**Background**

Makers of large welded frames and castings want one machine that can carry heavy tools round a workpiece and measure it between steps. They need a six-axis industrial robot arm. It rides on the carriage of a linear track and carries an optical measuring head with a touch probe.

**Goals**

- Carry 340 kg at the tool flange, with a reach of 3,326 mm from the base's upright axis to the centre of the wrist.
- Turn its axes, from base to flange, at 90, 80, 75, 90, 83 and 130 degrees a second.
- Face every direction round the base, with no dead sector.
- Roll the forearm and turn the tool by at least 300 degrees each way, and tilt the wrist by at least 100 degrees each way.
- Return to a taught point within 0.1 mm.
- Hold the full load in any pose when power or any stored energy is lost.
- Let a technician restore an axis' reference position on site after changing its drive.

**Constraints**

- Mass: at most 2,800 kg without the payload, which is what the carriage allows.
- Carriage: eight M24 bolts at (±470, ±110) and (±110, ±470) mm from the base's axis, and two 20 mm pins at (±495, 0).
- Tool interface: ISO 9409-1-200-6-M12.
- Supply: 400 V three-phase drive power, 24 V and Ethernet, from a separate control cabinet by the track's cable chain. The measuring head needs 24 V at 2 A and Ethernet in every pose.
- Environment: factory halls up to 45 °C, with dust and water jets (IP65), in three shifts.
- Volume: 400 a year.
- Cost: a mid-priced machine for its class. Buyers compare prices, but pay for stiffness and uptime.

# The design

## What the stretched arm asks of each joint

I split the reach into 500 mm from the base's axis to the shoulder, a 1,300 mm link and a 1,525 mm forearm whose axis lies 55 mm off the elbow: 500 + 1,300 + √(1,525² + 55²) = 3,326 mm. The flange stands 290 mm beyond the wrist's centre.

Stretched out level, the payload loads the shoulder (A2) with 340 × 9.81 × 3.116 m = 10.4 kN m. The arm itself, an estimated 815 kg centred 1.35 m out, adds 10.8. That makes 21 kN m.

| Axis | Holding load, kN m | Rated / peak, kN m | Brake at the joint, kN m |
|---|---|---|---|
| A1 | none from weight | 8.1 / 24 | 20 |
| A2 | 21, or 10 with the help below | 11.85 / 28 | 29 |
| A3 | 8.5 | 9.7 / 20 | 24 |
| A4 | 1.1 | 2.55 / 6 | 7.2 |
| A5 | 1.1 | 2.2 / 4 | 7.7 |
| A6 | none with a centred load | 1.65 / 3 | 5.0 |

The brake column is brake torque times ratio. A1 only accelerates: about 7,800 kg m² with the arm out reaches 90 degrees a second in 1.57 × 7,800 / 24,000 = 0.5 s.

All motors run at about 3,000 rpm, so the speeds set the ratios: 200, 225, 240, 200, 215 and 140. The reducers are cycloidal, with main bearings that carry the joints; at A5 a ball bearing in the fork's far leg helps.

## The main choices

| Question | Chosen | Rejected | Why |
|---|---|---|---|
| Who holds up the link? | Gas-loaded cylinder | Motor alone | 21 kN m exceeds the reducer's rated 12 |
| | | Steel spring | An equally even pull stores 62² / (2 × 0.03) ≈ 64 kJ, some 300 kg of spring |
| Where do the wrist motors sit? | Behind the elbow | At the wrist | 51 kg moved 1.6 m forward adds 0.8 kN m to A3, which has 1.2 to spare |
| How does A1 stop? | A stop that travels | Fixed lug and block | Their own widths leave a dead sector |

## A cylinder that pulls toward upright

The cylinder has an 80 bore and a 50 rod, so oil acts on 3,063 mm². It pulls on a pin 229 mm from A2 and is shortest with the link about upright. Two 4-litre accumulators hold 170 bar there and 203 bar at the end of the 325 mm stroke, which gives 62 kN. With the link level it gives about 13 kN m and leaves 8 for the motor.

The worst case is elsewhere. With the link leaned back 40 degrees and the forearm level to the front, the weights almost cancel, but the cylinder still pulls forward with 54 kN × 0.182 m = 9.8 kN m. A2 then holds about 10 kN m, or 11 with the gas at 45 °C. That is why A2 has the longer, 62 N m motor.

Two cheeks of the link hold the cylinder's eye, and the pull bends them to and fro as the link swings. The hub's wall backs the inner one; the outer one stands free. With 43 mm there, the slot between them would see an estimated 138 MPa, and a common 400 MPa ductile iron bears only about 0.34 × 400 = 136 MPa of such stress. So the outer cheek is 63 mm thick, which brings the stress to about 138 × 43 / 63 = 94 MPa and adds some 3 kg. The link is also cast in a 600 MPa grade, which keeps about 550 in walls over 60 mm and so bears about 0.34 × 550 = 187. That leaves a margin of 2.0, no more than castings usually get, so the cheek must grow if the stress proves higher than estimated.

The link bolts to the reducer with 18 M20 on a 300 circle. At 185 kN each and a friction of 0.15 they hold 75 kN m, against a peak of 28.

## A full circle needs a travelling stop

A1 turns 185 degrees each way. A lug under the column pushes a slider along a curved T-slot until it meets a rubber buffer 1.5 degrees beyond the range. The drive's peak puts 24 kN m / 0.261 m = 92 kN on the guide. Eight M16 at 120 kN and a friction of 0.15 hold 144.

## Three drives through one forearm

The wrist motors stand 160 mm apart. Their shafts converge on inputs 80 mm apart over 972 mm, an angle of 4.7 degrees for the outer two, which plunging tripod joints take.

- **Upper shaft, A4:** a 26 to 38 tooth spur pair drives a hollow reducer.
- **Lower shaft, A5:** a belt, a tube through that reducer, a mitre pair and a second belt.
- **Middle shaft, A6:** through the tube, then a mitre pair, a belt and another mitre pair.

The mitre gears have straight teeth, which are simpler to cut than spiral ones but noisier. Their backlash matters little ahead of the reducers: 0.3 mm at a 36 mm radius, divided by 215, is 0.011 mm at the flange when A5 turns.

## Iron below the elbow, aluminium beyond it

At 400 a year, sand castings suit the large hollow bodies: patterns and cores are affordable, and steel moulds of this size aren't. Cast faces carry about 3 mm of stock where they are machined.

| Pieces | Material | Process, and what it asks |
|---|---|---|
| Base, column, link arm | Ductile iron, for the link a 600 MPa grade | Sand cast, milled; walls mostly 15 to 20 mm in column and link |
| Arm housing, forearm, wrist castings, boxes | Aluminium A356 | Sand cast, milled; screw threads mostly about two diameters deep |
| Shafts, pins, tool flange | 42CrMo4 or C45 | Turned; running seats ground |
| Gears | 16MnCr5 | Cut, case hardened, bores ground |
| Cylinder barrel, head, rear eye | S355 | Turned or milled; screwed together, no welds |
| Drum, most covers and brackets | S235 or aluminium 5052 | Laser cut, bent or rolled |
| Side beams, post | S235 tube | Sawn, drilled; sleeves carry the clamping force |
| A1 and A2 buffers | NBR | Compression moulded |
| Drum liner | Acetal | Cut, bent hot |

Motors, reducers, tripod shafts, belts, bearings, seals, accumulators and the measuring head are bought.

## Cables past six joints

Each motor has its own screened power cable and resolver cable. All twelve follow A1 in a loop that rolls inside the drum round the base, then rise into the column. Those for the elbow and the wrist go on in two conduits through the hollow link.

The measuring head's hose runs separately, from a post over the link's back to a sprung retractor on the forearm. As A4 and A6 wind the hose on, the retractor pays out up to 600 mm.

## Building it and getting back in

The base takes the A1 reducer and the stop, then the column, the A2 reducer and the link. The arm housing is built with its reducer and motor and bolted to the link. The wrist is built on the bench and joined to the forearm tube.

Each wrist motor slides in from behind with its shaft. A hand hole in the forearm reaches the front couplings. The cylinder, harness, drum and boxes follow. Each axis has a cartridge whose feeler drops into a notch on the neighbouring link, to restore its zero on site.

## Check against the brief

| Target | Verdict |
|---|---|
| 340 kg, 3,326 mm | Reach met. Load not shown yet, even with its centre at the flange face: A2 holds 10 to 11 kN m of 11.85, too close on estimated masses, so the gas charge must be worked out again from the weighed arm; A3 holds 8.5 of 9.7; the main bearings' tilting ratings to be confirmed |
| Axis speeds | Met by the gearing, at about 3,000 rpm; not met continuously at full load in the worst poses, where A2 and A3 lack power, as told below; other full-load duty to be tested |
| Every direction | Met for turning, ±185 degrees, but not with the arm low: behind the base, the link must stay clear of the hose post, which is 1,500 mm high against the shoulder's 1,045. The post must be lowered or moved, or the buyer asked about the gap |
| Wrist travel | Met, ±350, ±120 and ±350 degrees against 300, 100 and 300 |
| Repeatability 0.1 mm | To be tested |
| Hold without power or gas | Met, A2's brake gives 29 kN m against 21 |
| Reference restored on site | Met, on all six axes |
| Mass 2,800 kg | Met by estimate, 2,510 kg; to be weighed |
| Carriage and tool interfaces | Met: eight M24 clearance holes at (±470, ±110) and (±110, ±470), 20 mm pin holes at (±495, 0); six M12 and a 12 mm pin hole on a 200 circle |
| Supplies | Inlets fitted for 400 V, 24 V and Ethernet; the head's hose in every pose to be tested |
| IP65, 45 °C, three shifts | To be tested |
| Mid-range cost | Not costed; parts and castings must be priced before release |

These weak spots remain:

- At full speed in their worst poses, A2 needs 10 kN m × 1.4 rad/s = 14 kW from a 10 kW motor, and A3 8.5 × 1.3 = 11 kW from an 8 kW one, so those motions must be short. How short has to be worked out from the buyer's cycle; if the mean load exceeds the motors' ratings, they must be larger.
- Each 100 mm that the load's centre lies beyond the flange adds up to 0.33 kN m to each of A2 to A5, and with warm gas A2 has less than 1 to spare. The buyer has yet to say where that centre lies: beyond some 250 mm A2 needs a lower gas charge or a larger drive, beyond 330 mm A5 needs a larger drive, and beyond 360 mm A3 does too.
- The end stops should hold the drive and a slow overrun, still to be tested, but not the 10 kJ of a full-speed swing. Controller limits and brakes must do that, and A4 and A6 have no end stops at all. So the control cabinet, which isn't in the model yet, must get safety-rated limits on all six axes, which drop the brakes as soon as the way left is no more than the axis needs to stop. At full speed A1 needs about 10 kJ / 20 kN m = 0.5 rad, or 29 degrees, and at half speed 7, besides what it turns while the brakes close; a fixed limit that far inside its range would bring back a dead sector. No arm may ship until the limits' safety rating is proven and they are shown, at full load and speed, to let the brakes stop it within its range.
- The A2 motor's boss in the column is thick and hard to feed with iron, so the first castings need an ultrasonic check.
- The link's slot for the cylinder's eye sees an estimated 94 MPa, alternating. Its 24 mm blends must stay smooth, and it needs a fatigue test before release. Its outer cheek is thick too, so the first links also need an ultrasonic check there.

design.py (build123d, millimetres) builds the pieces and their assembly, and ends with product, the parts list, where each made piece names the folder of its shop programs. Its other words: bodies: what moves as one, the first standing still; joins: how the copies of a body hold; joints: a tree, each at 0 in the pose drawn; stops: copies that meet at the end of a range; loops: pins that close a linkage; couples: gears, screws, belts and cables; followers: pushed along until they touch; springs: their two ends; cables: drawn only; order: each copy with the way it comes from, and how far; show: about six seconds of the product at work; stands: false if it is held, hung or bolted down; mounted: what a wall, door or bench holds; pushed: stays until it is moved on; yearly: how many are made in a year; spec: the ratings, loads, sizes and flows of such a product; drives: what moves each axis; tools: tool points with their payload; harnesses: wires and cables with their ends, holds and runs, cut to length; tolerances: datums, sizes and fits that matter, by piece. Part 1 of 7:

FILE: design.py
"""Heavy six-axis industrial robot: 340 kg payload, 3,326 mm reach, with dress pack and measuring head."""
import functools
import math
from bisect import bisect
from collections import defaultdict, namedtuple
from itertools import accumulate

from build123d import *


# ---------------------------------------------------------------- axes and pose
A2_X, A2_Z = 500, 1045
LINK_LENGTH = 1300
FOREARM, FOREARM_RISE = 1525, 55
HAND_LENGTH, PAYLOAD = 290, 340
SWING, LEAN, ELBOW, ROLL, BEND, TWIST = 68, 36, 2, -26, 28, 37  # from: link upright, forearm level, wrist straight
RANGES = {"A1": (-185, 185), "A2": (-40, 110), "A3": (-190, 54), "A4": (-350, 350), "A5": (-120, 120), "A6": (-350, 350)}
RATIOS = {"A1": 200, "A2": 225, "A3": 240, "A4": 137, "A5": 215, "A6": 140}  # of the reducers

CENTRE_HOLE = 4  # deep, 60 degrees
STOCK = 3  # on cast faces that are machined
SLIP, WIDE_SLIP = 0.04, 0.14  # off the diameter of a spigot or running shaft; of the forearm's large spigots
CUP_GRIP, RING_PLAY = 0.03, 0.01  # on the diameter of a needle bearing's pressed cup; off that of a ball bearing's outer ring, which slides in
G_QUARTER = 13.16  # across a G1/4 pipe thread
PITCH = {3: 0.5, 4: 0.7, 5: 0.8, 6: 1, 8: 1.25, 10: 1.5, 12: 1.75, G_QUARTER: 1.337, 16: 2, 18: 1.5, 20: 2.5, 24: 3, 30: 1.5, 36: 2, 100: 2}
CLEAR = {3: 3.2, 4: 4.5, 5: 5.5, 6: 6.6, 8: 9, 10: 11, 12: 13.5, 16: 17.5, 20: 22, 24: 26}
HEAD = {3: (5.5, 2.5), 4: (7, 3), 5: (8.5, 4), 6: (10, 5), 8: (13, 6), 10: (16, 8), 12: (18, 10), 16: (24, 14), 20: (30, 17)}  # ISO 4762: across, key
CUT = Mode.SUBTRACT

# Machined features. Each has a plane whose normal points out of the metal, toward the tool.
Holes = namedtuple("Holes", "at spots d depth kind sink fine", defaults=("drill", None, None))  # kind: drill, blind, ream, tap, tap through; sink: counterbore (d, height) above the plane; fine: pitch
Seat = namedtuple("Seat", "at d height cored lead", defaults=(0, 0))  # a round recess or facing with its floor on the plane
Spigot = namedtuple("Spigot", "at d height outer")  # a round pilot that stands on the plane
Groove = namedtuple("Groove", "at inner outer width")  # a ring-shaped groove under the plane
Notch = namedtuple("Notch", "at length")  # a 90 degree zeroing notch along the plane's x
NOTCH_DEPTH, GAUGE_REACH, GAUGE_THREAD = 2.5, 71, 12  # from a zeroing cartridge's seat to the face that carries its notch
GAUGE_COLLAR, GAUGE_PAD, BACK_FACING = 22, 36, 22  # across the collar, and across the facing of a round boss; from a seat to the axis of the disc cutter that faces it from behind


def pitch_of(holes):
    return holes.fine or PITCH[holes.d]


def on_x(x, way=1, y=0, z=0):
    return Plane((x, y, z), (0, 1, 0), (way, 0, 0))


def on_y(y, way=1, x=0, z=0):
    return Plane((x, y, z), (1, 0, 0), (0, way, 0))


def on_z(z, way=1, x=0, y=0):
    return Plane((x, y, z), (1, 0, 0), (0, 0, way))


def polar(r, angle, centre=(0, 0)):
    return centre[0] + r * math.cos(math.radians(angle)), centre[1] + r * math.sin(math.radians(angle))


def ring(d, count, first=None):
    return [polar(d / 2, (180 / count if first is None else first) + k * 360 / count) for k in range(count)]


def grid(us, vs):
    return [(u, v) for u in us for v in vs]


def rectangle(u0, u1, v0, v1, r=0):
    return [(u0, v0, r), (u1, v0, r), (u1, v1, r), (u0, v1, r)]


def radial(r, angle, z):
    return Plane((*polar(r, angle), z), (0, 0, 1), (*polar(1, angle), 0))


def outward(at, r, angle):
    """A plane's own level, moved to a radius, with its x pointing outward."""
    return Plane(at.location * Rot(0, 0, angle) * Pos(r, 0, 0))


def facing(at, r, angle, way):
    """A plane through another's axis that faces round it, anticlockwise if way is 1."""
    return Plane(outward(at, r, angle).location * Rot(-90 * way, 0, 0))


MIDDLE = [(0, 0)]

# ---------------------------------------------------------------- bought drives
# Reducers: the output face lies on z = 0 and the unit under it. Screw rings are (circle, count, thread).
Reducer = namedtuple("Reducer", "flange pilot carrier length nose front back case_ring out_ring bore kg")
MAIN = Reducer(540, 460, 380, 195, 12, 60, 100, (500, 24, 16), (300, 18, 20), 40, 205)
MID = Reducer(430, 360, 300, 150, 12, 30, 60, (398, 24, 12), (240, 18, 16), 40, 100)
HOLLOW = Reducer(294, 240, 190, 160, 8, 8, 60, (276, 20, 10), (140, 12, 12), 50, 48)
TILT = Reducer(236, 190, 146, 96, 4, 22, 40, (216, 16, 8), (96, 14, 12), 40, 22)
SMALL = Reducer(236, 190, 146, 70, 4, 12, 30, (216, 16, 8), (96, 14, 12), 40, 14)
FACE_SEALS = {MAIN: 255, MID: 185, HOLLOW: 165, TILT: 66, SMALL: 66}  # bores of the O-rings in the output faces
# Motors: the flange face lies on z = 0, the shaft points down and the sockets toward +x.
Motor = namedtuple("Motor", "square length pilot circle screw ear shaft reach socket kg")
BIG_MOTOR = Motor(190, 340, 180, 215, 12, 16, 38, 80, 40, 42)
LONG_MOTOR = BIG_MOTOR._replace(length=410, kg=51)
WRIST_MOTOR = Motor(150, 230, 130, 165, 10, 12, 20, 50, 23, 17)
MOTOR_NAMES = {BIG_MOTOR: "Main motor", LONG_MOTOR: "Shoulder motor", WRIST_MOTOR: "Wrist motor"}
RESOLVER_SOCKET = 17
SOCKET_OUT, SOCKET_BACK, SOCKET_SIDE = 25, 55, 24  # mouths beyond the case, from its rear end, from its middle
Key, KEY_WIDTH = namedtuple("Key", "length depth height top"), 6  # depth of its seat; radius to the floor of the hub's keyway


def screw_ring(at, pattern, depth, kind="tap", sink=None):
    circle, count, thread = pattern
    return Holes(at, ring(circle, count), CLEAR[thread] if kind == "drill" else thread, depth, kind, sink)


def motor_ring(motor):
    return motor.circle, 4, motor.screw


def plug_hole(at, depth):
    """For a headless or a DIN 908 plug, M18 x 1.5."""
    return Holes(at, MIDDLE, 18, depth, "tap through")


def oil_way(name, at, depth):
    """A plug's thread, and the drilling from there to the gears."""
    return {name: Holes(at, MIDDLE, 18, 15, "tap"), f"{name} way": Holes(at, MIDDLE, 12, depth)}


def round_x(x, r, angle):
    return Plane((x, *polar(r, angle)), (1, 0, 0), (0, *polar(1, angle)))


def gauge_seat(at, beside=10):
    """The machined face under a zeroing cartridge's collar. The cutter stands beside the hole, further out along the plane's x."""
    return Seat(Plane(at.location * Pos(beside, 0, 0)), 2 * (beside + GAUGE_COLLAR / 2) + 1, STOCK)


def gauge_hole(name, at, depth):
    """A zeroing cartridge's thread, and the way for its stem."""
    return {name: Holes(at, MIDDLE, 12, GAUGE_THREAD, "tap"), f"{name} way": Holes(at, MIDDLE, 9, depth)}


# ---------------------------------------------------------------- conduit holders
WIDE_HOSE, SLIM_HOSE, LOOP_HOSE = 64, 52, 50
HOLDER_RISE, HOLDER_WIDTH = 46, 36
BRACKET_SHEET, BRACKET_WIDTH, BRACKET_FOOT = 4, 100, 56
BRACKET_SCREWS = [(-36, 36), (36, 36)]
LOW_BRACKET, SHOULDER_BRACKET = (50, 100), (120, 198)  # heights of the holders


SWIVEL_TILT, SWIVEL_BALL_Z, SWIVEL_STEM = 67, 26, 50  # the rail's lower holder is set on a ball, so that the hose swings clear of the column
SWIVEL_RING = Pos(0, 0, SWIVEL_BALL_Z) * Rot(0, -SWIVEL_TILT, 0) * Pos(0, 0, SWIVEL_STEM)
ELBOW_RADIUS, ELBOW_ANGLE, ELBOW_TURN = 120, 45, 15  # the wide conduit leaves the tail by a swept elbow, which points down and a little to the rear
ELBOW_AXIS = Pos(0, -ELBOW_RADIUS, 5)
ELBOW_MOUTH = ELBOW_AXIS * Rot(ELBOW_ANGLE, 0, 0) * Pos(0, ELBOW_RADIUS, 0)


def bracket_holes(at):
    return Holes(at, BRACKET_SCREWS, 8, 13, "tap")


# ---------------------------------------------------------------- base
FOOT_RADIUS, FOOT_FROM, FOOT_REACH, FOOT_HALF, LUG_HEIGHT, DECK = 482, 400, 515, 172, 45, 112
SOLE_RELIEF = 3  # between the four feet
DRUM_RADIUS, DRUM_SHEET, DRUM_TOP, DRUM_SPAN = 422, 3, 527, 179.6
DRUM_SCREWS, DRUM_SCREW_Z = (-80, -27, 27, 80), 128
A1_FACE = 540  # the reducer's output face
NECK_TOP = A1_FACE - MAIN.back
FORK_SLOT = rectangle(185, 385, 34, 90, 12)
BEAM_WIDTH, BEAM_HEIGHT, BEAM_WALL, BEAM_REAR, BEAM_FRONT = 60, 80, 6, -1200, 190
BEAM_SCREWS, BEAM_SCREW_Z = (-50, 50), 24
POST_SIDE, POST_WALL, POST_X, POST_FOOT, POST_TOP, POST_HOLDER_Z, POST_LOW_Z, POST_SCREWS = 50, 3, -1150, 2, 1500, 1330, 530, (23, 57)
CRUSH_TUBE, CRUSH_WALL = 20, 3.5  # sleeves that carry the screws' force through the hollow sections
LOWER_LOOP = Plane((*polar(303, 135), DECK), (*polar(1, 45), 0), (0, 0, 1))  # foot of the fixed end's bracket
BASE_CUTS = {
    "sole": Seat(on_z(0, -1), 1100, STOCK, 780),
    "top": Seat(on_z(NECK_TOP), 570, STOCK, 450),
    "pilot": Seat(on_z(NECK_TOP - 28), MAIN.pilot, 28, MAIN.pilot - 7, 1),
    "drum seat": Spigot(on_z(DECK), 2 * DRUM_RADIUS, 32, 2 * DRUM_RADIUS + 20),
    "reducer": screw_ring(on_z(NECK_TOP), MAIN.case_ring, 34),
    "anchors": Holes(on_z(LUG_HEIGHT - 2), grid((-470, 470), (-110, 110)) + grid((-110, 110), (-470, 470)), CLEAR[24], LUG_HEIGHT - 2, sink=(46, 2)),
    "pins": Holes(on_z(0, -1), [(-495, 0), (495, 0)], 20, LUG_HEIGHT, "ream"),
}
BASE_JIG = {
    **{f"drum {a + half}": Holes(radial(DRUM_RADIUS, a + half, DRUM_SCREW_Z), MIDDLE, 6, 11, "tap") for a in DRUM_SCREWS for half in (0, 180)},
    **{f"beam {way}": Holes(on_y(way * FOOT_REACH, way, 0, BEAM_SCREW_Z), grid(BEAM_SCREWS, [0]), 12, 24, "tap") for way in (1, -1)},
    "loop": bracket_holes(LOWER_LOOP), **oil_way("drain", radial(284, 180, 338), 64),
    "earth": Holes(on_z(LUG_HEIGHT), grid([-496], (-45, 45)), 6, 14, "tap"),
}
# The trailing stop of A1. A lug under the column pushes a slider along a curved T-slot, so that A1 passes half a turn each way before it meets a buffer.
# Eight screws hold the guide by friction against 144 kN; the drive's peak gives 92 kN. The controller's limits and the brakes stop the arm from full speed.
GUIDE_ANGLE, GUIDE_SPAN, GUIDE_RADII, GUIDE_FOOT, GUIDE_THICK, GUIDE_SEAT = 180, 118, (232, 294), A1_FACE - MAIN.front, 50, 10
TRACK_RADIUS, TRACK_WIDTH, TRACK_DEPTH, TRACK_FOOT, TRACK_FOOT_HEIGHT = 261, 30, 23, 42, 10
SLIDER_SPAN, SLIDER_HEIGHT, SLIDER_PLAY, PUSHER_SPAN, OVERRUN = 14, 43, 0.3, 16, 1.5  # spans and overrun in degrees
SLIDER_SWING = RANGES["A1"][1] - 180 + OVERRUN + (PUSHER_SPAN + SLIDER_SPAN) / 2
TRACK_END = SLIDER_SWING + SLIDER_SPAN / 2
PAD_SPAN, PAD_WIDTH, PAD_THICK, PAD_CORNER, PAD_SCREW = 16.5, 43, 16, 8.5, 13.5  # the buffers; each lies in a pocket by which the slider goes in
GUIDE_TOP, TRACK_FLOOR = GUIDE_FOOT + GUIDE_THICK, GUIDE_FOOT + GUIDE_THICK - TRACK_DEPTH
ZERO_ANGLE, ZERO_BLOCK, A1_GAUGE = 90, rectangle(231, 291, -50, 50), 287  # the notch of A1 is on a block of its own, which nothing strikes


def over_reducer(z, count):
    """Counterbored holes for so many neighbouring screws of the A1 reducer."""
    circle, all_round, thread = MAIN.case_ring
    spots = [polar(circle / 2, (k - (count - 1) / 2) * 360 / all_round) for k in range(count)]
    return Holes(on_z(z + GUIDE_SEAT), spots, CLEAR[thread], GUIDE_SEAT, sink=(26, GUIDE_THICK - GUIDE_SEAT))


GUIDE_CUTS = {"screws": over_reducer(GUIDE_FOOT, 8), "buffers": Holes(on_z(TRACK_FLOOR), [polar(TRACK_RADIUS, way * (TRACK_END + PAD_SCREW)) for way in (-1, 1)], 6, 14, "tap")}
ZERO_CUTS = {"screws": over_reducer(0, 2), "notch": Notch(on_z(GUIDE_THICK, 1, A1_GAUGE), 20)}
SHELF_SHEET, PACKING, PACKING_PLAN = 8, 20, rectangle(-885, -450, -BEAM_WIDTH / 2, 90, 8)  # a plate on each beam lifts the shelf
SHELF_Z = BEAM_HEIGHT + PACKING
BOX_X, BOX_Y, BOX_LENGTH, BOX_WIDTH, BOX_HEIGHT, BOX_WALL, BOX_PORT_Z = -780, {"motor": 0, "data": 250}, 210, 230, 140, 7, 76
Gland = namedtuple("Gland", "thread cable across length")  # EMC cable glands, IP68: each seals one cable and lands its screen on the box
MAIN_GLAND, WRIST_GLAND, DATA_GLAND, GLAND_PITCH = Gland(25, 17.5, 29, 30), Gland(20, 11, 24, 26), Gland(12, 6, 16, 20), 1.5
GLAND_FACE = on_x(BOX_LENGTH / 2, 1, 0, BOX_PORT_Z)
BOARD_LENGTH, BOARD_WIDTH, BOARD_Z, BOARD_SCREWS = 110, 160, 18, grid((-50, 50), (-75, 0, 75))
SOCKET_FACE, SOCKET_WINDOW = on_x(-BOX_LENGTH / 2, -1, 0, BOX_PORT_Z), rectangle(-56, 56, -18, 18, 6.5)  # for a size 24B bulkhead housing
EARTH_AT, EARTH_Z, GASKET, GASKET_ROOM = (90, -70), 44, 3, 2


def gland_holes(gland, spots):
    return Holes(GLAND_FACE, spots, gland.thread, BOX_WALL, "tap through", fine=GLAND_PITCH)


BOX_CUTS = {
    "lid": Holes(on_z(BOX_HEIGHT), grid((-92, 92), (-102, 102)), 6, 14, "tap"),
    "feet": Holes(on_z(BOX_WALL), [(0, -94), (0, 94)], CLEAR[6], BOX_WALL),
    "strap": Holes(on_x(BOX_LENGTH / 2, 1, EARTH_AT[1], 16), MIDDLE, 6, 13, "tap"),
}
MOTOR_BOX_CUTS = {
    "earth": Holes(on_z(EARTH_Z), [EARTH_AT], 6, 14, "tap"),
    "socket screws": Holes(SOCKET_FACE, grid((-65, 65), (-16, 16)), 4, BOX_WALL, "tap through"),
    "main glands": gland_holes(MAIN_GLAND, grid((-40, 0, 40), [16])), "wrist glands": gland_holes(WRIST_GLAND, grid((-36, 0, 36), [-20])),
}
DATA_BOX_CUTS = {
    "board": Holes(on_z(BOARD_Z), BOARD_SCREWS, 3, 8, "tap"),
    "socket": Holes(SOCKET_FACE, MIDDLE, 20, BOX_WALL, "tap through", fine=GLAND_PITCH),
    "glands": gland_holes(DATA_GLAND, grid(range(60, -61, -24), [0])),
}

# ---------------------------------------------------------------- rotating column
PLATE_RADIUS, PLATE_BOTTOM, PLATE_RELIEF, PLATE_TOP, A1_MOTOR_Z = 480, 534, 556, 578, 593
SHOULDER_RADIUS, SHOULDER_NEAR, SHOULDER_FAR = 315, -100, 215
A2_FACE, MOTOR_SIDE = -130, 165  # y of the reducer's output face, and of the A2 and A3 motor flanges
HULL_SIDE, HULL_WALL = 215, 18
HULL_PLAN = [(-535, -HULL_SIDE + 4, 45), (50, -HULL_SIDE + 4, 160), (215, -85, 30), (215, 195, 30), (-150, HULL_SIDE, 260), (-535, 50, 70)]
SHOULDER_DRAFT, CHIN_ANGLE, THROAT_X, THROAT_RADIUS = 5.5, 32, 444, 120  # the shoulder narrows toward its far side; its front sweeps in to the plate
DISH_RIB, DISH_RIB_TOP, DISH_FILLET = 16, 158, 16  # the ribs of the shoulder's far side: thickness, y of their edge; radius where its walls stand on the plate
REAR_RIB = [(120, 100), (310, 100), (310, 210), (265, 210), (265, DISH_RIB_TOP, 48), (120, DISH_RIB_TOP)]  # radius, y: the rib that carries on the tail's far wall sweeps up into the rim
FLANK_FROM, FLANK_TO, FLANK_TOP = -440, 400, 1080  # the sculpted near side of tail and pedestal
FLANK_SWEEP = [(560, -20, 390), (760, 10, 330), (880, 40, 260), (1080, 45, 235)]  # at each height, from which x to which it sweeps in to the shoulder's face
FLANK_RIBS = [  # along x: the crest's height, how far it stands out, and the breadth of its slopes below and above
    [(-440, 850, 26, 50, 55), (-290, 863, 26, 50, 55), (-55, 889, 25, 90, 65), (130, 922, 18, 120, 70), (260, 945, 0, 120, 70)],
    [(-440, 866, 28, 60, 50), (-290, 828, 28, 65, 50), (0, 748, 27, 80, 58), (120, 716, 18, 80, 60), (260, 690, 0, 80, 60)],
    [(-440, 700, 20, 300, 200), (-340, 660, 20, 300, 170), (-270, 610, 20, 300, 140), (-200, 570, 0, 300, 110)],
    [(-340, 560, 0, 60, 90), (-220, 560, 34, 60, 95), (160, 560, 32, 60, 105), (280, 570, 30, 80, 170), (400, 580, 0, 80, 200)]]  # two fan out from the pivot; the blend of the gusset; that of the foot, which rises to the shoulder
PIVOT_X, PIVOT_Z, BALANCER_Y, PIVOT_FACE, PIVOT_SCREW_Y = -412, 873, -310, -251, -185
PIVOT_BORE, PIVOT_FLARE = 60, 77  # for the pin; radius of the boss where it meets the wall
PIVOT_BOSS = on_y(PIVOT_FACE - STOCK, -1, PIVOT_X, PIVOT_Z)
PIVOT_BRIDGE = rectangle(-78, 26, -44, -8, 14)  # section of the bridge that braces the boss against the far wall
TAIL_PORTS = {"motor": (-425, 685, WIDE_HOSE), "data": (-322, 662, SLIM_HOSE)}
TAIL_FACE = -238
A2_STOPS, STOP_RADIUS = ((59.5, 79), (153.5, 134)), 270  # lugs on the shoulder's rim, from the face that carries a striker plate; the buffers meet the plates 1.5 degrees beyond the range
STOP_LUG, STOP_LUG_FACE = (277, 313), -168  # radii, y
STRIKER, STRIKER_THICK = rectangle(-50, 18, -25, 25), 20  # it reaches in over the reducer's flange
STRIKER_CUTS = {"screws": Holes(on_z(7), grid([0], (-12, 12)), CLEAR[12], 7, sink=(20, STRIKER_THICK - 7))}
A2_GAUGE, A2_PAD = (335, 137), (32, 168)  # radius and angle of the cartridge; angle and z of its notch on the link
UPPER_LOOP = Plane((*polar(303, 140), PLATE_RELIEF), (*polar(1, 230), 0), (0, 0, -1))
COLUMN_CLAMP = Plane((-37, -362, PLATE_TOP), (-1, 0, 0), (0, 0, 1))


def on_a2(y, way):
    return on_y(y, way, A2_X, A2_Z)


A1_GAUGE_AT = outward(on_z(GUIDE_TOP + GAUGE_REACH), A1_GAUGE, ZERO_ANGLE)
A2_GAUGE_AT = outward(on_a2(GAUGE_REACH - A2_PAD[1], 1), A2_GAUGE[0], -A2_GAUGE[1])
COLUMN_CUTS = {
    "A1 pilot": Seat(on_z(A1_FACE, -1), MAIN.carrier, 9, 60, 1),
    "A1 pad": Seat(on_z(A1_MOTOR_Z), 340, STOCK, 60),
    "A1 motor pilot": Seat(on_z(A1_MOTOR_Z - 6), BIG_MOTOR.pilot, 6, 60, 0.5),
    "A1 seal": Seat(on_z(A1_MOTOR_Z - 16), 80, 10, 68, 0.5),
    "A1 ring": screw_ring(on_z(A1_FACE + 39), MAIN.out_ring, 39, "drill", (33, A1_MOTOR_Z - A1_FACE - 39)),
    "A1 motor": screw_ring(on_z(A1_MOTOR_Z), motor_ring(BIG_MOTOR), 23),
    "A2 seat": Seat(on_a2(A2_FACE + MAIN.back, -1), MAIN.flange + 8, STOCK, 450),
    "A2 pilot": Seat(on_a2(A2_FACE + MAIN.back + 28, -1), MAIN.pilot, 28, MAIN.pilot - 7, 1),
    "A2 ring": screw_ring(on_a2(A2_FACE + MAIN.back, -1), MAIN.case_ring, 34),
    "A2 pad": Seat(on_a2(MOTOR_SIDE, 1), 270, STOCK, 60),
    "A2 motor pilot": Seat(on_a2(MOTOR_SIDE - 6, 1), BIG_MOTOR.pilot, 6, 60, 0.5),
    "A2 seal": Seat(on_a2(MOTOR_SIDE - 16, 1), 80, 10, 68, 0.5),
    "A2 motor": screw_ring(on_a2(MOTOR_SIDE, 1), motor_ring(BIG_MOTOR), 23),
    "A2 oil": plug_hole(on_a2(95, 1), 20)._replace(spots=[(0, -185), (0, 185)]),
    "pivot face": Seat(on_y(PIVOT_FACE, -1, PIVOT_X, PIVOT_Z), 156, STOCK, PIVOT_BORE - 2 * STOCK),
    "pivot": Seat(on_y(PIVOT_FACE + 90, -1, PIVOT_X, PIVOT_Z), PIVOT_BORE, 90, PIVOT_BORE - 2 * STOCK, 1),
    "A1 gauge seat": Seat(A1_GAUGE_AT, GAUGE_PAD, STOCK), "A2 gauge seat": gauge_seat(A2_GAUGE_AT, BACK_FACING),
}
COLUMN_JIG = {
    "loop": bracket_holes(UPPER_LOOP), "clamp": bracket_holes(COLUMN_CLAMP),
    **gauge_hole("A1 gauge", A1_GAUGE_AT, GUIDE_TOP + GAUGE_REACH - PLATE_RELIEF), **gauge_hole("A2 gauge", A2_GAUGE_AT, 43),
    "ring": Holes(on_a2(SHOULDER_NEAR, -1), ring(580, 4, 16), 6, 12, "tap"),
    "gusset": Holes(on_y(TAIL_FACE, -1, -450, 745), MIDDLE, 10, 15, "tap"),
    **{f"striker {face}": Holes(facing(on_a2(STOP_LUG_FACE + 26, -1), sum(STOP_LUG) / 2, face, math.copysign(1, face - end)), STRIKER_CUTS["screws"].spots, 12, 26, "tap") for face, end in A2_STOPS},
    **oil_way("A1 oil", on_z(A1_MOTOR_Z, 1, 0, 110), 48), "pin screw": Holes(on_z(PIVOT_Z + PIVOT_FLARE, 1, PIVOT_X, PIVOT_SCREW_Y), MIDDLE, 12, 48, "tap through"),
}

# ---------------------------------------------------------------- link arm: x along it, y to its back, z outward
LINK_PARTING, LINK_WALL, A3_FACE = 230, 17, 200
LINK_ROWS = [(x, -front, back, z0, z1, (n, 3), LINK_PARTING) for x, front, back, z0, z1, n in [
    (-242, 242, 242, 172, 286, 4), (10, 241, 241, 172, 300, 4), (120, 228, 224, 172, 385, 3.6), (240, 215, 208, 172, 448, 3.4),
    (350, 210, 200, 172, 460, 3.3), (520, 202, 188, 174, 460, 3.2), (860, 179, 168, 186, 458, 3.2), (1030, 165, 157, 196, 454, 3.2),
    (1120, 166, 162, 198, 436, 3.4), (1210, 193, 193, 198, 375, 3.8), (1290, 205, 205, 198, 315, 4), (1506, 206, 206, 198, 300, 4)]]
HUB_FLOOR, SHOULDER_FLOOR, ELBOW_FLOOR, COVER_SHEET = 172, 200, 255, 3
SHOULDER_DISH, ELBOW_DISH = 186, 172  # radii of the recesses at their floors
LUG_X, LUG_Y, LUG_TOP, LUG_SCREW_Z, LUG_EYE = -48, 224, 405, 258, 100  # the counterbalance's pin; across the eye that stands into the recess
LUG_SLOT_END, LUG_SLOT_FILLET = 73, 24  # from the pin to the end of the slot for the rod's eye, which is blended into both cheeks
BUFFER_SPAN, BUFFER_GAP, BUFFER_MIDDLE, BUFFER_Z, BUFFER_THICK = 36, 16, 231.5, 142, 25  # degrees about A2; the face they lie on
BUFFER_WIDTH, BUFFER_STROKE = 46, 6  # the rim round a buffer meets the striker plate after so many degrees
BUFFER_CORNER, HUB_RIM = 9, [(215, 124), (305, 124, 5), (305, 168, 6), (246, 170, 20), (230, 200), (215, 200)]  # the rim in which they are set
A3_STOPS, A3_STOP_RADIUS, A3_STOP_LUG, A3_STOP_FACE = ((10, 26), (86, 73)), 268, (240, 296), 186  # lugs on the arm housing, from the face that carries a buffer; their radii and height
A3_LUG, A3_GAUGE, A3_NOTCH = (199, 213), 252, 15  # the link's lug, which meets those buffers 1 degree beyond the range; radius of the cartridge, and its angle on the arm at A3 = 0
RAIL_Z, RAIL_SHEET, RAIL_Y, RAIL_HOLDERS, RAIL_SCREWS = 465, 10, 272, (440, 1160), grid((552, 628), (26, 82))
SHOULDER_CLAMP = Plane(Pos(60, -18, SHOULDER_FLOOR) * Rot(0, 0, -12))
COVER_SCREWS = [(-95, 55), (-95, -35)]
OVAL_AT, OVAL_RADIUS, OVAL_SCREWS = (-5, -89), 35, grid((-75, 0, 75), [0])
A2_NOTCH_AT, A3_GAUGE_AT = outward(on_z(A2_PAD[1], -1), A2_GAUGE[0], -A2_PAD[0]), outward(on_z(A3_STOP_FACE + GAUGE_REACH, 1, LINK_LENGTH), A3_GAUGE, A3_NOTCH - 90)
LINK_CUTS = {
    "A2 face": Seat(on_z(-A2_FACE - 8, -1), 470, STOCK, 370),
    "A2 pilot": Seat(on_z(-A2_FACE, -1), MAIN.carrier, 8, 220, 1),
    "A2 ring": screw_ring(on_z(39 - A2_FACE), MAIN.out_ring, 39, "drill", (33, HUB_FLOOR - 39 + A2_FACE)),
    "A3 face": Seat(on_z(A3_FACE - 8, -1, LINK_LENGTH), 370, STOCK, 290),
    "A3 pilot": Seat(on_z(A3_FACE, -1, LINK_LENGTH), MID.carrier, 8, 170, 1),
    "A3 ring": screw_ring(on_z(ELBOW_FLOOR - 17, 1, LINK_LENGTH), MID.out_ring, ELBOW_FLOOR - 17 - A3_FACE, "drill", (26, 17)),
    "lug face": Seat(on_z(LUG_TOP - 2, 1, LUG_X, LUG_Y), 76, 2, 44),
    "lug": Seat(on_z(LUG_TOP - 166, 1, LUG_X, LUG_Y), 50, 164, 44, 1),
    "pin screw": Holes(on_y(LUG_Y + 76, 1, LUG_X, LUG_SCREW_Z), MIDDLE, 12, 52, "tap through"),
    "buffers": Holes(on_z(BUFFER_Z), [polar(STOP_RADIUS, BUFFER_MIDDLE + way * (BUFFER_GAP + BUFFER_SPAN / 2)) for way in (-1, 1)], 6, BUFFER_Z - HUB_RIM[0][1], "tap through"),
    "notch face": Seat(A2_NOTCH_AT, GAUGE_PAD, STOCK), "notch": Notch(A2_NOTCH_AT, 16),
    "gauge seat": gauge_seat(A3_GAUGE_AT), **gauge_hole("gauge", A3_GAUGE_AT, 52),
    "rail": Holes(on_z(RAIL_Z), RAIL_SCREWS, 8, 14, "tap"),
    "shoulder clamp": bracket_holes(SHOULDER_CLAMP),
    "shoulder cover": Holes(on_z(SHOULDER_FLOOR), COVER_SCREWS, 6, 12, "tap"),
    "oval plate": Holes(on_z(SHOULDER_FLOOR, 1, *OVAL_AT), OVAL_SCREWS, 6, 12, "tap"),
    "elbow cover": Holes(on_z(ELBOW_FLOOR, 1, LINK_LENGTH), [polar(148, a) for a in (-100, 0, 100)], 6, 12, "tap"),
}

# ---------------------------------------------------------------- counterbalance: x from the rear pin to the rod's
BORE, ROD, BARREL, BARREL_FROM, HEAD_FROM, HEAD_TO, HEAD_TOP = 80, 50, 114, 92, 485, 545, 175
PISTON_LENGTH, ROD_LENGTH, ROD_THREAD, ROD_STUD, EYE_NECK, EYE_WIDTH = 42, 484, 36, 38, 105, 60
BARREL_THREAD, BARREL_END, EYE_FLOOR, HEAD_SPIGOT = 100, 64, 52, 10  # the barrel screws into the rear eye, and the head is centred in its bore
RING_NUT, RING_NUT_WIDTH, BARREL_SHOULDER = 130, 18, 117  # a slotted nut locks the barrel with its head upright
ROD_SPIGOT, ROD_SPIGOT_LENGTH, SEAL_FLOOR, SEAL_FROM, SEAL_GROOVE, BACK_UP = 37, 11, 32.4, 2.5, 5.5, 1.4  # the piston's plain seat on the rod, with O-ring and back-up ring
ROD_FLATS, ROD_FLAT_FROM, ROD_FLAT_LENGTH = 46, ROD_LENGTH - 26, 20  # for a wrench, on the stretch that never enters the head
SWIVEL, SWIVEL_BALL, SWIVEL_WIDTH, SWIVEL_RIM = 90, 80, 44, 36  # the rear eye's spherical plain bearing
GUIDE_BAND, BAND_THICK, METAL_GAP, BONDED_SEAL = 9.7, 1.5, 0.3, 2  # piston and rod run on guide bands, and their metal stands this far off
PISTON_BANDS, PISTON_SEAL = (3, PISTON_LENGTH - 3 - GUIDE_BAND), (PISTON_LENGTH - 10) / 2
# Nitrogen 150 bar, oil 170 bar with the link upright. The stroke of 325 draws 1 litre: 203 bar, 62 kN and 12,200 N m at A2 = 110 degrees
WARM_BAR = 230  # the same at 55 C
RELIEF_DEPTH, RELIEF_WIDTH = 1.6, 5
BOTTLE, BOTTLE_Y, BOTTLE_Z, BOTTLE_LENGTH, GALLERY_X = 140, 74, 140, 450, 499
STRAP_PATH, STRAP_WIDTH = [(72, 216), (470, 216), (HEAD_TO, 182), (HEAD_TO, 112)], 220
SUPPORT_PATH, SUPPORT_SHEET, SUPPORT_HOLE = [(-8, 82), (31, 82), (31, 186), (60, 211), (104, 211)], 5, 34  # it carries the accumulators' far ends and the guard
SUPPORT_SCREWS, STRAP_SCREWS = grid([4], (-30, 30)), grid([88], (-30, 30))
BARREL_RING = (98, 8, 8)
HEAD_CUTS = {
    "spigot": Spigot(on_x(HEAD_FROM, -1), BORE - SLIP, HEAD_SPIGOT, 120),
    "O-ring": Groove(on_x(HEAD_FROM - HEAD_SPIGOT + SEAL_FROM, -1), 75.3, BORE + 2, SEAL_GROOVE),
    "rod": Seat(on_x(HEAD_TO, -1), ROD + 2 * METAL_GAP, HEAD_TO - HEAD_FROM - 23, 0, 0.5),
    "oil room": Seat(on_x(HEAD_FROM + 23, -1), 66, 23 + HEAD_SPIGOT),
    "band": Groove(on_x(HEAD_FROM + 26, -1), ROD, ROD + 2 * BAND_THICK, GUIDE_BAND),
    "seal": Groove(on_x(HEAD_FROM + 40, -1), ROD, 60, 7),
    "wiper": Groove(on_x(HEAD_FROM + 52, -1), ROD, 58, 5),
    "screws": screw_ring(on_x(HEAD_TO - 15), BARREL_RING, 45, "drill", (14, 15)),
    "ports": Holes(on_x(HEAD_FROM, -1, 0, BOTTLE_Z), grid((-BOTTLE_Y, BOTTLE_Y), [0]), 30, 36, "tap"),
    "riser": Holes(on_z(HEAD_TOP, 1, GALLERY_X), MIDDLE, 14, HEAD_TOP - 28),
    "link": Holes(on_x(HEAD_TO, 1, 0, BOTTLE_Z), MIDDLE, 14, HEAD_TO - GALLERY_X, "blind"),
    "gallery": Holes(on_y(-110, -1, HEAD_FROM + 34, BOTTLE_Z), MIDDLE, 16, 180, "blind"),
    "riser plug": Holes(on_z(HEAD_TOP, 1, GALLERY_X), MIDDLE, 18, 15, "tap"),
    "link plug": Holes(on_x(HEAD_TO, 1, 0, BOTTLE_Z), MIDDLE, 18, 15, "tap"),
    "fill plug": Holes(on_y(-110, -1, HEAD_FROM + 34, BOTTLE_Z), MIDDLE, 18, 15, "tap"),
    "gauge": Holes(on_y(-58, -1, GALLERY_X), MIDDLE, G_QUARTER, 13, "tap"),
    "gauge way": Holes(on_y(-58, -1, GALLERY_X), MIDDLE, 5, 26),
    "strap": Holes(on_x(HEAD_TO, 1, 0, 160), grid((-38, 38), [0]), 8, 11, "tap"),
}

# ---------------------------------------------------------------- arm housing and forearm: x along A4, from the elbow
ARM_REAR, ARM_FRONT, ARM_WALL, EXTENSION_END, HOUSING_FROM = -290, 480, 14, 845, 885
MOTOR_PITCH, INPUT_PITCH = 160, 80  # of the wrist motors, and of the wrist's inputs
ARM_ROWS = [(x, low, high, -far, near, n, 0) for x, low, high, far, near, n in [
    (ARM_REAR - STOCK, -280, 250, 104, 104, 6), (-210, -304, 248, 108, 112, 5.5), (-100, -306, 230, 128, 116, 4.5), (20, -298, 200, 146, 118, 3.6),
    (150, -255, 172, 148, 122, 3), (300, -180, 153, 148, 140, 2.3), (390, -154, 149, 148, 147, 2), (465, -147, 147, 147, 147, 2)]]
FLANGE_RADIUS, FLANGE_RING, TUBE_RADIUS = 159, (294, 20, 10), 149
PLATE_RING, PLATE_SCREWS = (272, 16, 10), [polar(108, a + half) for a in range(-60, 61, 20) for half in (0, 180)]
A3_BUFFER, A3_BUFFER_LENGTH = 45, 55
LIFTING_AT, LIFTING_SPOTS = on_y(-122, -1, -212), [(0, 195), (0, -228)]  # for DIN 580 eyes
WASHERS, PLATE_WALL = {10: (10.5, 20, 2), 12: (13, 24, 2.5)}, 26  # ISO 7089, 300 HV, under the forearm's screws: bore, across, thickness
HATCH, HATCH_RIM, HATCH_FACE = rectangle(690, 800, -50, 50, 20), 18, 152  # hand hole for the shafts' set screws and the first belt
GUARD_Y, GUARD_SHEET, GUARD_SCREWS, GUARD_HOLDERS = 118, 5, grid((-255, -195), (-200, 40)), {"motor": (-250, 215), "data": (-250, 120)}
GUARD_EDGE = [(-170, -250, 20), (-170, 262, 20), (-376, 293, 200), (-640, 278, 15), (-722, 90, 500), (-722, -170, 500), (-672, -334, 15), (-455, -318, 200)]
SADDLE_SHEET, SADDLE_SIDES, SADDLE_REAR, SADDLE_LEG, SADDLE_TOP, RETRACTOR_TILT = 5, (-64, 210), -125, 330, 425, 3  # the retractor lies nose down
SADDLE_PATH = [(-205, 272), (SADDLE_REAR, 272), (SADDLE_REAR, SADDLE_TOP + (SADDLE_LEG - SADDLE_REAR) * math.tan(math.radians(RETRACTOR_TILT))), (SADDLE_LEG, SADDLE_TOP), (SADDLE_LEG, 162), (415, 162)]
RETRACTOR_SEAT = Plane(Pos(SADDLE_LEG, 0, SADDLE_TOP) * Rot(0, RETRACTOR_TILT, 0) * Pos(-SADDLE_LEG, 0, SADDLE_SHEET))
RETRACTOR_HEIGHT, RETRACTOR_SCREWS, INLET, INLET_BORE = 88, grid((-60, 220), (-44, 190)), (284, 90), 36  # the cables come in through its floor
RETRACTOR_PLAN = [(-350, -105, 160), (250, -72, 400), (525, -48, 30), (525, 200, 50), (-350, 245, 160)]


def on_a3(y, way):
    return on_y(y, way, 0, -FOREARM_RISE)


def round_a3(angle):
    (x, z), (u, w) = polar(236, angle, (0, -FOREARM_RISE)), polar(1, angle)
    return Plane((x, -104, z), (0, 1, 0), (u, 0, w))


ARM_CUTS = {
    "A3 seat": Seat(on_a3(MID.back - A3_FACE, -1), 462, STOCK, 350),
    "A3 pilot": Seat(on_a3(MID.back - A3_FACE + 24, -1), MID.pilot, 24, MID.pilot - 7, 1),
    "A3 seal": Seat(on_a3(-36, -1), 80, 8, 68, 0.5),
    "A3 ring": screw_ring(on_a3(MID.back - A3_FACE, -1), MID.case_ring, 25),
    "lifting": Holes(LIFTING_AT, LIFTING_SPOTS, 24, 48, "tap"),
    **{f"lifting face {k}": Seat(Plane(LIFTING_AT.location * Pos(*spot)), 66, STOCK) for k, spot in enumerate(LIFTING_SPOTS)},
    "stop faces": Seat(on_a3(-A3_STOP_FACE, -1), 2 * A3_STOP_LUG[1] + 8, STOCK, 2 * A3_STOP_LUG[0] - 8),
    **{f"buffer {face}": Holes(facing(on_a3(A3_BUFFER / 2 - A3_STOP_FACE + 0.5, -1), A3_STOP_RADIUS, face, math.copysign(1, face - end)), MIDDLE, 12, 22, "tap") for face, end in A3_STOPS},
    "notch": Notch(outward(on_a3(-A3_STOP_FACE, -1), A3_GAUGE, A3_NOTCH), 14),
    **oil_way("A3 filler", round_a3(68), 62), **oil_way("A3 drain", round_a3(-70), 62),
    "A3 pad": Seat(on_a3(MOTOR_SIDE, 1), 276, STOCK, 170),
    "A3 motor pilot": Seat(on_a3(MOTOR_SIDE - 6, 1), BIG_MOTOR.pilot, 6, 168, 0.5),
    "A3 motor": screw_ring(on_a3(MOTOR_SIDE, 1), motor_ring(BIG_MOTOR), 23),
    "guard": Holes(on_y(GUARD_Y), [(x, -z) for x, z in GUARD_SCREWS], 8, 15, "tap"),
    **{f"pilot {k}": Seat(on_x(ARM_REAR + 6, -1, 0, k * MOTOR_PITCH), WRIST_MOTOR.pilot, 6, 118, 0.5) for k in (1, 0, -1)},
    **{f"motor {k}": screw_ring(on_x(ARM_REAR, -1, 0, k * MOTOR_PITCH), motor_ring(WRIST_MOTOR), 21) for k in (1, 0, -1)},
    "nose": Seat(on_x(ARM_FRONT + 5), 324, STOCK, 220),
    "spigot": Spigot(on_x(ARM_FRONT), 256 - WIDE_SLIP, 5, 324),
    "flange": screw_ring(on_x(ARM_FRONT), FLANGE_RING, 22),
    "saddle rear": Holes(on_z(SADDLE_PATH[0][1], 1, -175), grid([0], (-30, 30)), 10, 18, "tap"),
    "saddle front": Holes(on_z(SADDLE_PATH[-1][1], 1, 385), grid([0], (-25, 30)), 10, 18, "tap"),
}
EXTENSION_CUTS = {
    "rear": Seat(on_x(ARM_FRONT, -1), 324, STOCK, 236),
    "rear pilot": Seat(on_x(ARM_FRONT + 6, -1), 256, 6, 238, 0.5),
    "screw face": Groove(on_x(ARM_FRONT + 20, -1), 272, 330, 6),
    "flange": screw_ring(on_x(ARM_FRONT, -1), FLANGE_RING, 20, "drill"),
    "front": Seat(on_x(EXTENSION_END - 0.5), 304, STOCK + 0.5, 240),
    "front pilot": Seat(on_x(EXTENSION_END - 5), 250, 4.5, 176, 0.5),
    "washer face": Groove(on_x(EXTENSION_END - 5 - PLATE_WALL), 180, 246, 6),
    "plate": Holes(on_x(EXTENSION_END - 5), PLATE_SCREWS, CLEAR[12], PLATE_WALL),
    "hatch": Holes(on_y(HATCH_FACE), grid((705, 785), (-59, 59)) + grid((681, 809), [0]), 6, 11, "tap"),
}
BEARINGS = {"6304": (20, 52, 15), "6305": (25, 62, 17), "6804": (20, 32, 7), "61907": (35, 55, 10), "6007": (35, 62, 14), "6207": (35, 72, 17), "6307": (35, 80, 21), "61920": (100, 140, 20)}
CIRCLIPS = {52: (55, 2, 2.15), 55: (58, 2, 2.15), 62: (65, 2, 2.15), SWIVEL: (93.5, 3, 3.15)}  # DIN 472: groove, thickness, groove's width
OIL_SEALS, SEAL_WIDTH = {"Input seal": (28, 52), "Cross seal": (32, 47), "Tube seal": (38, 50), "Pivot seal": (42, 55)}, 7  # they keep the wrist's oil from the belts: shaft, bore
GLAND_DEPTH, GLAND_WIDTH = 2.35, 4  # of the groove for a 3 mm O-ring
# Two eccentric bushes carry the outer inputs: the upper one sets the backlash of A4's spur pair, the lower one tensions the first belt of A5
BUSH, BUSH_NOSE, BUSH_THROW, BUSH_FROM, BUSH_STEP, BUSH_TO, BUSH_SCREW_X, BUSH_RING_X = 72, 66, 2, 832, HOUSING_FROM + 5, 920, 865, 879
BUSH_BORE, INPUT_COLLAR = BEARINGS["6304"][1], (EXTENSION_END + BEARINGS["6304"][2], BUSH_TO - 2 - BEARINGS["6304"][2])
BUSH_CUTS = {
    "bearings": Seat(on_x(BUSH_TO + 0.5, -1, -BUSH_THROW), BUSH_BORE, BUSH_TO + 0.5 - BUSH_FROM, 0, 0.5),
    **{f"circlip {k}": Groove(on_x(x, -1, -BUSH_THROW), BUSH_BORE, CIRCLIPS[BUSH_BORE][0], CIRCLIPS[BUSH_BORE][2]) for k, x in enumerate((EXTENSION_END - CIRCLIPS[BUSH_BORE][2], INPUT_COLLAR[0]))},
    **{f"wrench {a}": Holes(round_x(BUSH_FROM + 4.5, BUSH / 2, a), MIDDLE, 5, 14) for a in (-135, -45, 45, 135)},
}
PLATE_CUTS = {
    **{f"bush {way}": Seat(on_x(BUSH_STEP + 0.5, -1, BUSH_THROW, way * INPUT_PITCH), BUSH, 50.5, 0, 1) for way in (1, -1)},
    **{f"bush screw {way}": Holes(on_z(way * TUBE_RADIUS, way, BUSH_SCREW_X, BUSH_THROW), MIDDLE, 12, 34, "tap through") for way in (1, -1)},
    "housing": screw_ring(on_x(EXTENSION_END + 11, -1), PLATE_RING, 29, "drill", (18, 11)),
    "extension": Holes(on_x(EXTENSION_END - 5, -1), PLATE_SCREWS, 12, 28, "tap"),
}

# ---------------------------------------------------------------- wrist: origin at its centre, y along A5
WRIST_ROOT = -389
HOUSING_TO = FOREARM + WRIST_ROOT - HOLLOW.back
A4_GAUGE, A4_NOTCH, A5_GAUGE, A6_GAUGE, A6_BLOCK = 164, WRIST_ROOT - 1, 102, 133, 120  # radii of the wrist's cartridges; x of the notch of A4; angle of that of A6
A4_GAUGE_AT, A4_NOTCH_AT = (outward(on_x(x, -1), A4_GAUGE, -90) for x in (FOREARM + A4_NOTCH - GAUGE_REACH, A4_NOTCH))
HOUSING_CUTS = {
    "rear": Seat(on_x(HOUSING_FROM, -1), 310, STOCK, 230),
    "rear pilot": Seat(on_x(HOUSING_FROM + 6, -1), 246, 6, 236, 0.5),
    "plate": screw_ring(on_x(HOUSING_FROM, -1), PLATE_RING, 24),
    "front": Seat(on_x(HOUSING_TO), 310, STOCK, 230),
    "front pilot": Seat(on_x(HOUSING_TO - 24), HOLLOW.pilot, 24, HOLLOW.pilot - 7, 1),
    "reducer": screw_ring(on_x(HOUSING_TO), HOLLOW.case_ring, 24),
    "gauge seat": gauge_seat(A4_GAUGE_AT, BACK_FACING),
}
HOUSING_JIG = {"gauge": Holes(A4_GAUGE_AT, MIDDLE, 12, GAUGE_THREAD, "tap through"),
               **{f"oil {a}": plug_hole(round_x(HOUSING_FROM + 75, 152, a), 21) for a in (-50, 50)}}
CROSS_5, CROSS_6 = -318, -218  # the cross shafts in the fork's root
FORK_ROWS = [(x, -near, far, -half, half, n, 0) for x, near, far, half, n in [
    (WRIST_ROOT - 5 - STOCK, 128, 128, 128, 2), (-360, 160, 142, 123, 3), (-310, 192, 150, 116, 4.5), (-240, 214, 152, 112, 6), (-130, 220, 152, 109, 7), (108, 220, 152, 108, 7)]]
SLOT_NEAR, SLOT_FAR, SLOT_BOTTOM, SCOOP_RADIUS, FORK_WALL = -145, 88, -132, 128, 16
SCOOP_ANGLE, A5_BUFFER_HEIGHT = RANGES["A5"][1] + 4, 30  # the hand meets a buffer under 2 degrees beyond the range, and the scoop only after 5
BARREL_RADIUS, NOSE_RADIUS, A5_FACE, A6_FACE, HAND_FAR = 124, 121, -142, 255, 85
COVER_FACE, BELT_FLOOR, BELT_RIM = -216, 115, 160
CHEEK_BORE, TRUNNION_SHOULDER = BEARINGS["61920"][1], 112  # the far cheek's bearing shares the wrist's tilting moment with the reducer
CHEEK_BEARING = TRUNNION_SHOULDER - BEARINGS["61920"][2]
A5_GAUGE_AT, A6_GAUGE_AT = on_y(HAND_FAR - 2 + GAUGE_REACH, 1, A5_GAUGE), outward(on_x(A6_FACE + 1 - GAUGE_REACH, -1), A6_GAUGE, 180)
BELT_ROOM = ((CROSS_5, 53), (0, 72))  # its two round ends: x, radius
BELT_SCREWS = [(CROSS_5 - 61, 0), *[(x, way * z) for x, z in ((-310, 62), (-200, 68.5), (-90, 75), (20, 78)) for way in (1, -1)], (80.5, 0)]
COVER_RING, CARTRIDGE_RING, TRUNNION_RING = (178, 20, 8), (89, 4, 5), (88, 6, 6)

ROLLER, ROLLER_THROW, ROLLER_HUB, ROLLER_SCREWS = 60, 8, 20, {CROSS_5: (-84, 19), CROSS_6: (-140, 18)}  # eccentric rollers that tension the belts
BELT_SLACK, ROLLER_SET = 4, 32  # the fork's belts are so much longer than the way round their pulleys; the rollers take that up at this angle, with over 1 mm to spare
FORK_CUTS = {
    "root": Seat(on_x(WRIST_ROOT - 5, -1), 276, STOCK, 180),
    "root pilot": Seat(on_x(WRIST_ROOT, -1), HOLLOW.carrier, 5, 70, 0.5),
    "tube bearing": Seat(on_x(WRIST_ROOT + 21, -1), 80, 21, 73, 0.5),
    "gear way": Seat(on_x(WRIST_ROOT + 35, -1), 76, 14, 73),
    "pilot bearing": Seat(on_x(CROSS_6 + 48, -1), 32, 14),
    "pilot relief": Seat(on_x(CROSS_6 + 50, -1), 28, 2),
    "A4 ring": screw_ring(on_x(WRIST_ROOT, -1), HOLLOW.out_ring, 24),
    "cover face": Seat(on_y(COVER_FACE, -1), 212, 6, 140),
    "cover bore": Seat(on_y(SLOT_NEAR, -1), 150, SLOT_NEAR - COVER_FACE, 144, 1),
    "cover ring": screw_ring(on_y(COVER_FACE, -1), COVER_RING, 24),
    "cheek bearing": Seat(on_y(CHEEK_BEARING - 1), CHEEK_BORE, BELT_FLOOR - CHEEK_BEARING + 1, CHEEK_BORE - 9, 0.5),  # 1 deeper than the bearing stands, which floats
    **{f"cartridge face {x}": Seat(on_y(BELT_FLOOR, 1, x), 99, STOCK, 74) for x in (CROSS_5, CROSS_6)},
    **{f"cartridge {x}": Seat(on_y(44, 1, x), 80, BELT_FLOOR - 44, 74, 0.5) for x in (CROSS_5, CROSS_6)},
    **{f"cartridge ring {x}": screw_ring(on_y(BELT_FLOOR, 1, x), CARTRIDGE_RING, 12) for x in (CROSS_5, CROSS_6)},
    **{f"roller face {x}": Seat(on_y(BELT_FLOOR, 1, u, -v), 24, STOCK) for x, (u, v) in ROLLER_SCREWS.items()},
    "rollers": Holes(on_y(BELT_FLOOR), list(ROLLER_SCREWS.values()), 8, 16, "tap"),
    "belt cover": Holes(on_y(BELT_RIM), BELT_SCREWS, 6, 15, "tap"),
    "notch face": gauge_seat(A4_NOTCH_AT), "notch": Notch(A4_NOTCH_AT, 10), "gauge seat": gauge_seat(A5_GAUGE_AT),
}
FORK_JIG = {
    **{f"buffer {way}": Holes(on_z(way * 114, way, -248, -5), MIDDLE, 10, 16, "tap") for way in (1, -1)},
    **{f"oil {way}": plug_hole(on_z(way * 117, way, -300, 10), 20) for way in (1, -1)},
    **gauge_hole("gauge", A5_GAUGE_AT, HAND_FAR - 2 + GAUGE_REACH - SLOT_FAR),
}
HAND_CUTS = {
    "A5 seat": Seat(on_y(A5_FACE + TILT.back, -1), 242, STOCK, 180),
    "A5 pilot": Seat(on_y(A5_FACE + TILT.back + 15, -1), TILT.pilot, 15, TILT.pilot - 7, 0.5),
    "A5 ring": screw_ring(on_y(A5_FACE + TILT.back, -1), TILT.case_ring, 25),
    "notch face": Groove(on_y(HAND_FAR + 2), 112, 244, 4), "notch": Notch(on_y(HAND_FAR - 2, 1, A5_GAUGE), 10), "gauge seat": gauge_seat(A6_GAUGE_AT, BACK_FACING),
    "far face": Seat(on_y(HAND_FAR), 118, STOCK, 70),
    "trunnion": Seat(on_y(44), 76, HAND_FAR - 44, 70, 0.5),
    "trunnion ring": screw_ring(on_y(HAND_FAR), TRUNNION_RING, 14),
    "A6 seat": Seat(on_x(A6_FACE - SMALL.back), 250, STOCK, 180),
    "A6 pilot": Seat(on_x(A6_FACE - SMALL.back - 12), SMALL.pilot, 12, SMALL.pilot - 7, 0.5),
    "A6 ring": screw_ring(on_x(A6_FACE - SMALL.back), SMALL.case_ring, 25),
    "cartridge face": Seat(on_x(BELT_FLOOR), 112, STOCK, 74),
    "cartridge": Seat(on_x(44), 80, BELT_FLOOR - 44, 74, 0.5),
    "cartridge ring": screw_ring(on_x(BELT_FLOOR), CARTRIDGE_RING, 12),
}
HAND_JIG = {**gauge_hole("gauge", A6_GAUGE_AT, 37),
            **oil_way("oil A5 in", round_x(0, BARREL_RADIUS, 90), 38), **oil_way("oil A5 out", round_x(0, BARREL_RADIUS, -90), 38),
            **oil_way("oil A6 in", round_x(172, NOSE_RADIUS, 90), 42), **oil_way("oil A6 out", round_x(172, NOSE_RADIUS, -90), 42)}
FLANGE_THICK = HAND_LENGTH - A6_FACE
BLOCK_FLAT, BLOCK, BLOCK_HEIGHT = 122, rectangle(-15, 15, -20, 20), 16  # the block on the flange's rim that carries the notch of A6
BLOCK_SEAT = radial(BLOCK_FLAT, A6_BLOCK, 1 + BLOCK[1][0])
BLOCK_CUTS = {"screws": Holes(on_z(10), grid([0], (-12, 12)), CLEAR[6], 10, sink=(11, BLOCK_HEIGHT - 10)),
              "notch": Notch(outward(on_x(BLOCK[0][0], -1), A6_GAUGE - BLOCK_FLAT, -90), 10)}
TOOL_FLANGE_CUTS = {  # ISO 9409-1-200-6-M12
    "tool": Holes(on_z(FLANGE_THICK), ring(200, 6), 12, 22, "tap"),
    "pin": Holes(on_z(FLANGE_THICK), [(100, 0)], 12, FLANGE_THICK, "ream"),
    "reducer": screw_ring(on_z(14), SMALL.out_ring, 14, "drill"),
    "block": Holes(BLOCK_SEAT, BLOCK_CUTS["screws"].spots, 6, 12, "tap"),
}
TOOL_SIDE = [(8, -108), (44, -144, 15), (96, -146, 25), (236, -6, 10), (236, 18, 10), (54, 200, 10), (8, 154, 10)]
TOOL_ROOM = [(20, -100, 8), (50, -130, 10), (90, -132, 12), (221, -2, 8), (54, 165, 8), (20, 131, 8)]
TOOL_PANEL, TOOL_POCKET, TOOL_PORT = rectangle(-52, 52, -52, 52, 10), rectangle(-21, 21, -24, 24, 6), rectangle(-19, 19, -10, 10, 5)  # on its near side, square to its edges
TOOL_WIDTH, TOOL_FOOT = 140, 16
SENSOR_FACE = Plane((159, 0, 95), (1, 0, -1), (1, 0, 1))
TOOL_CUTS = {
    "sole": Seat(on_x(0, -1), 250, STOCK),
    "screws": Holes(on_x(0, -1), [polar(100, a) for a in (30, 150, 210, 330)], CLEAR[12], TOOL_FOOT),
    "pin": Holes(on_x(0, -1), [(100, 0)], 12, TOOL_FOOT, "ream"),
}
PANEL_AT, POCKET_AT, PORT_AT = (Plane(on_y(depth - TOOL_WIDTH / 2, -1, x, z).location * Rot(0, 0, 45)) for x, z, depth in ((89, 35, 12), (54, 136, 8), (127, -81, 0)))
TOOL_CLAMP, TOOL_BRACKET = Plane(on_y(TOOL_WIDTH / 2, 1, 89, 66).location * Rot(0, 0, -15)), (50,)  # high on its far side, so that the hose winds as far each way round the wrist
TOOL_JIG = {"sensor": Holes(SENSOR_FACE, grid([0], (-52, 52)), 8, 14, "tap"), "clamp": bracket_holes(TOOL_CLAMP), "target": Holes(PANEL_AT, grid((-40, 40), (-40, 40)), 5, 12, "tap through")}
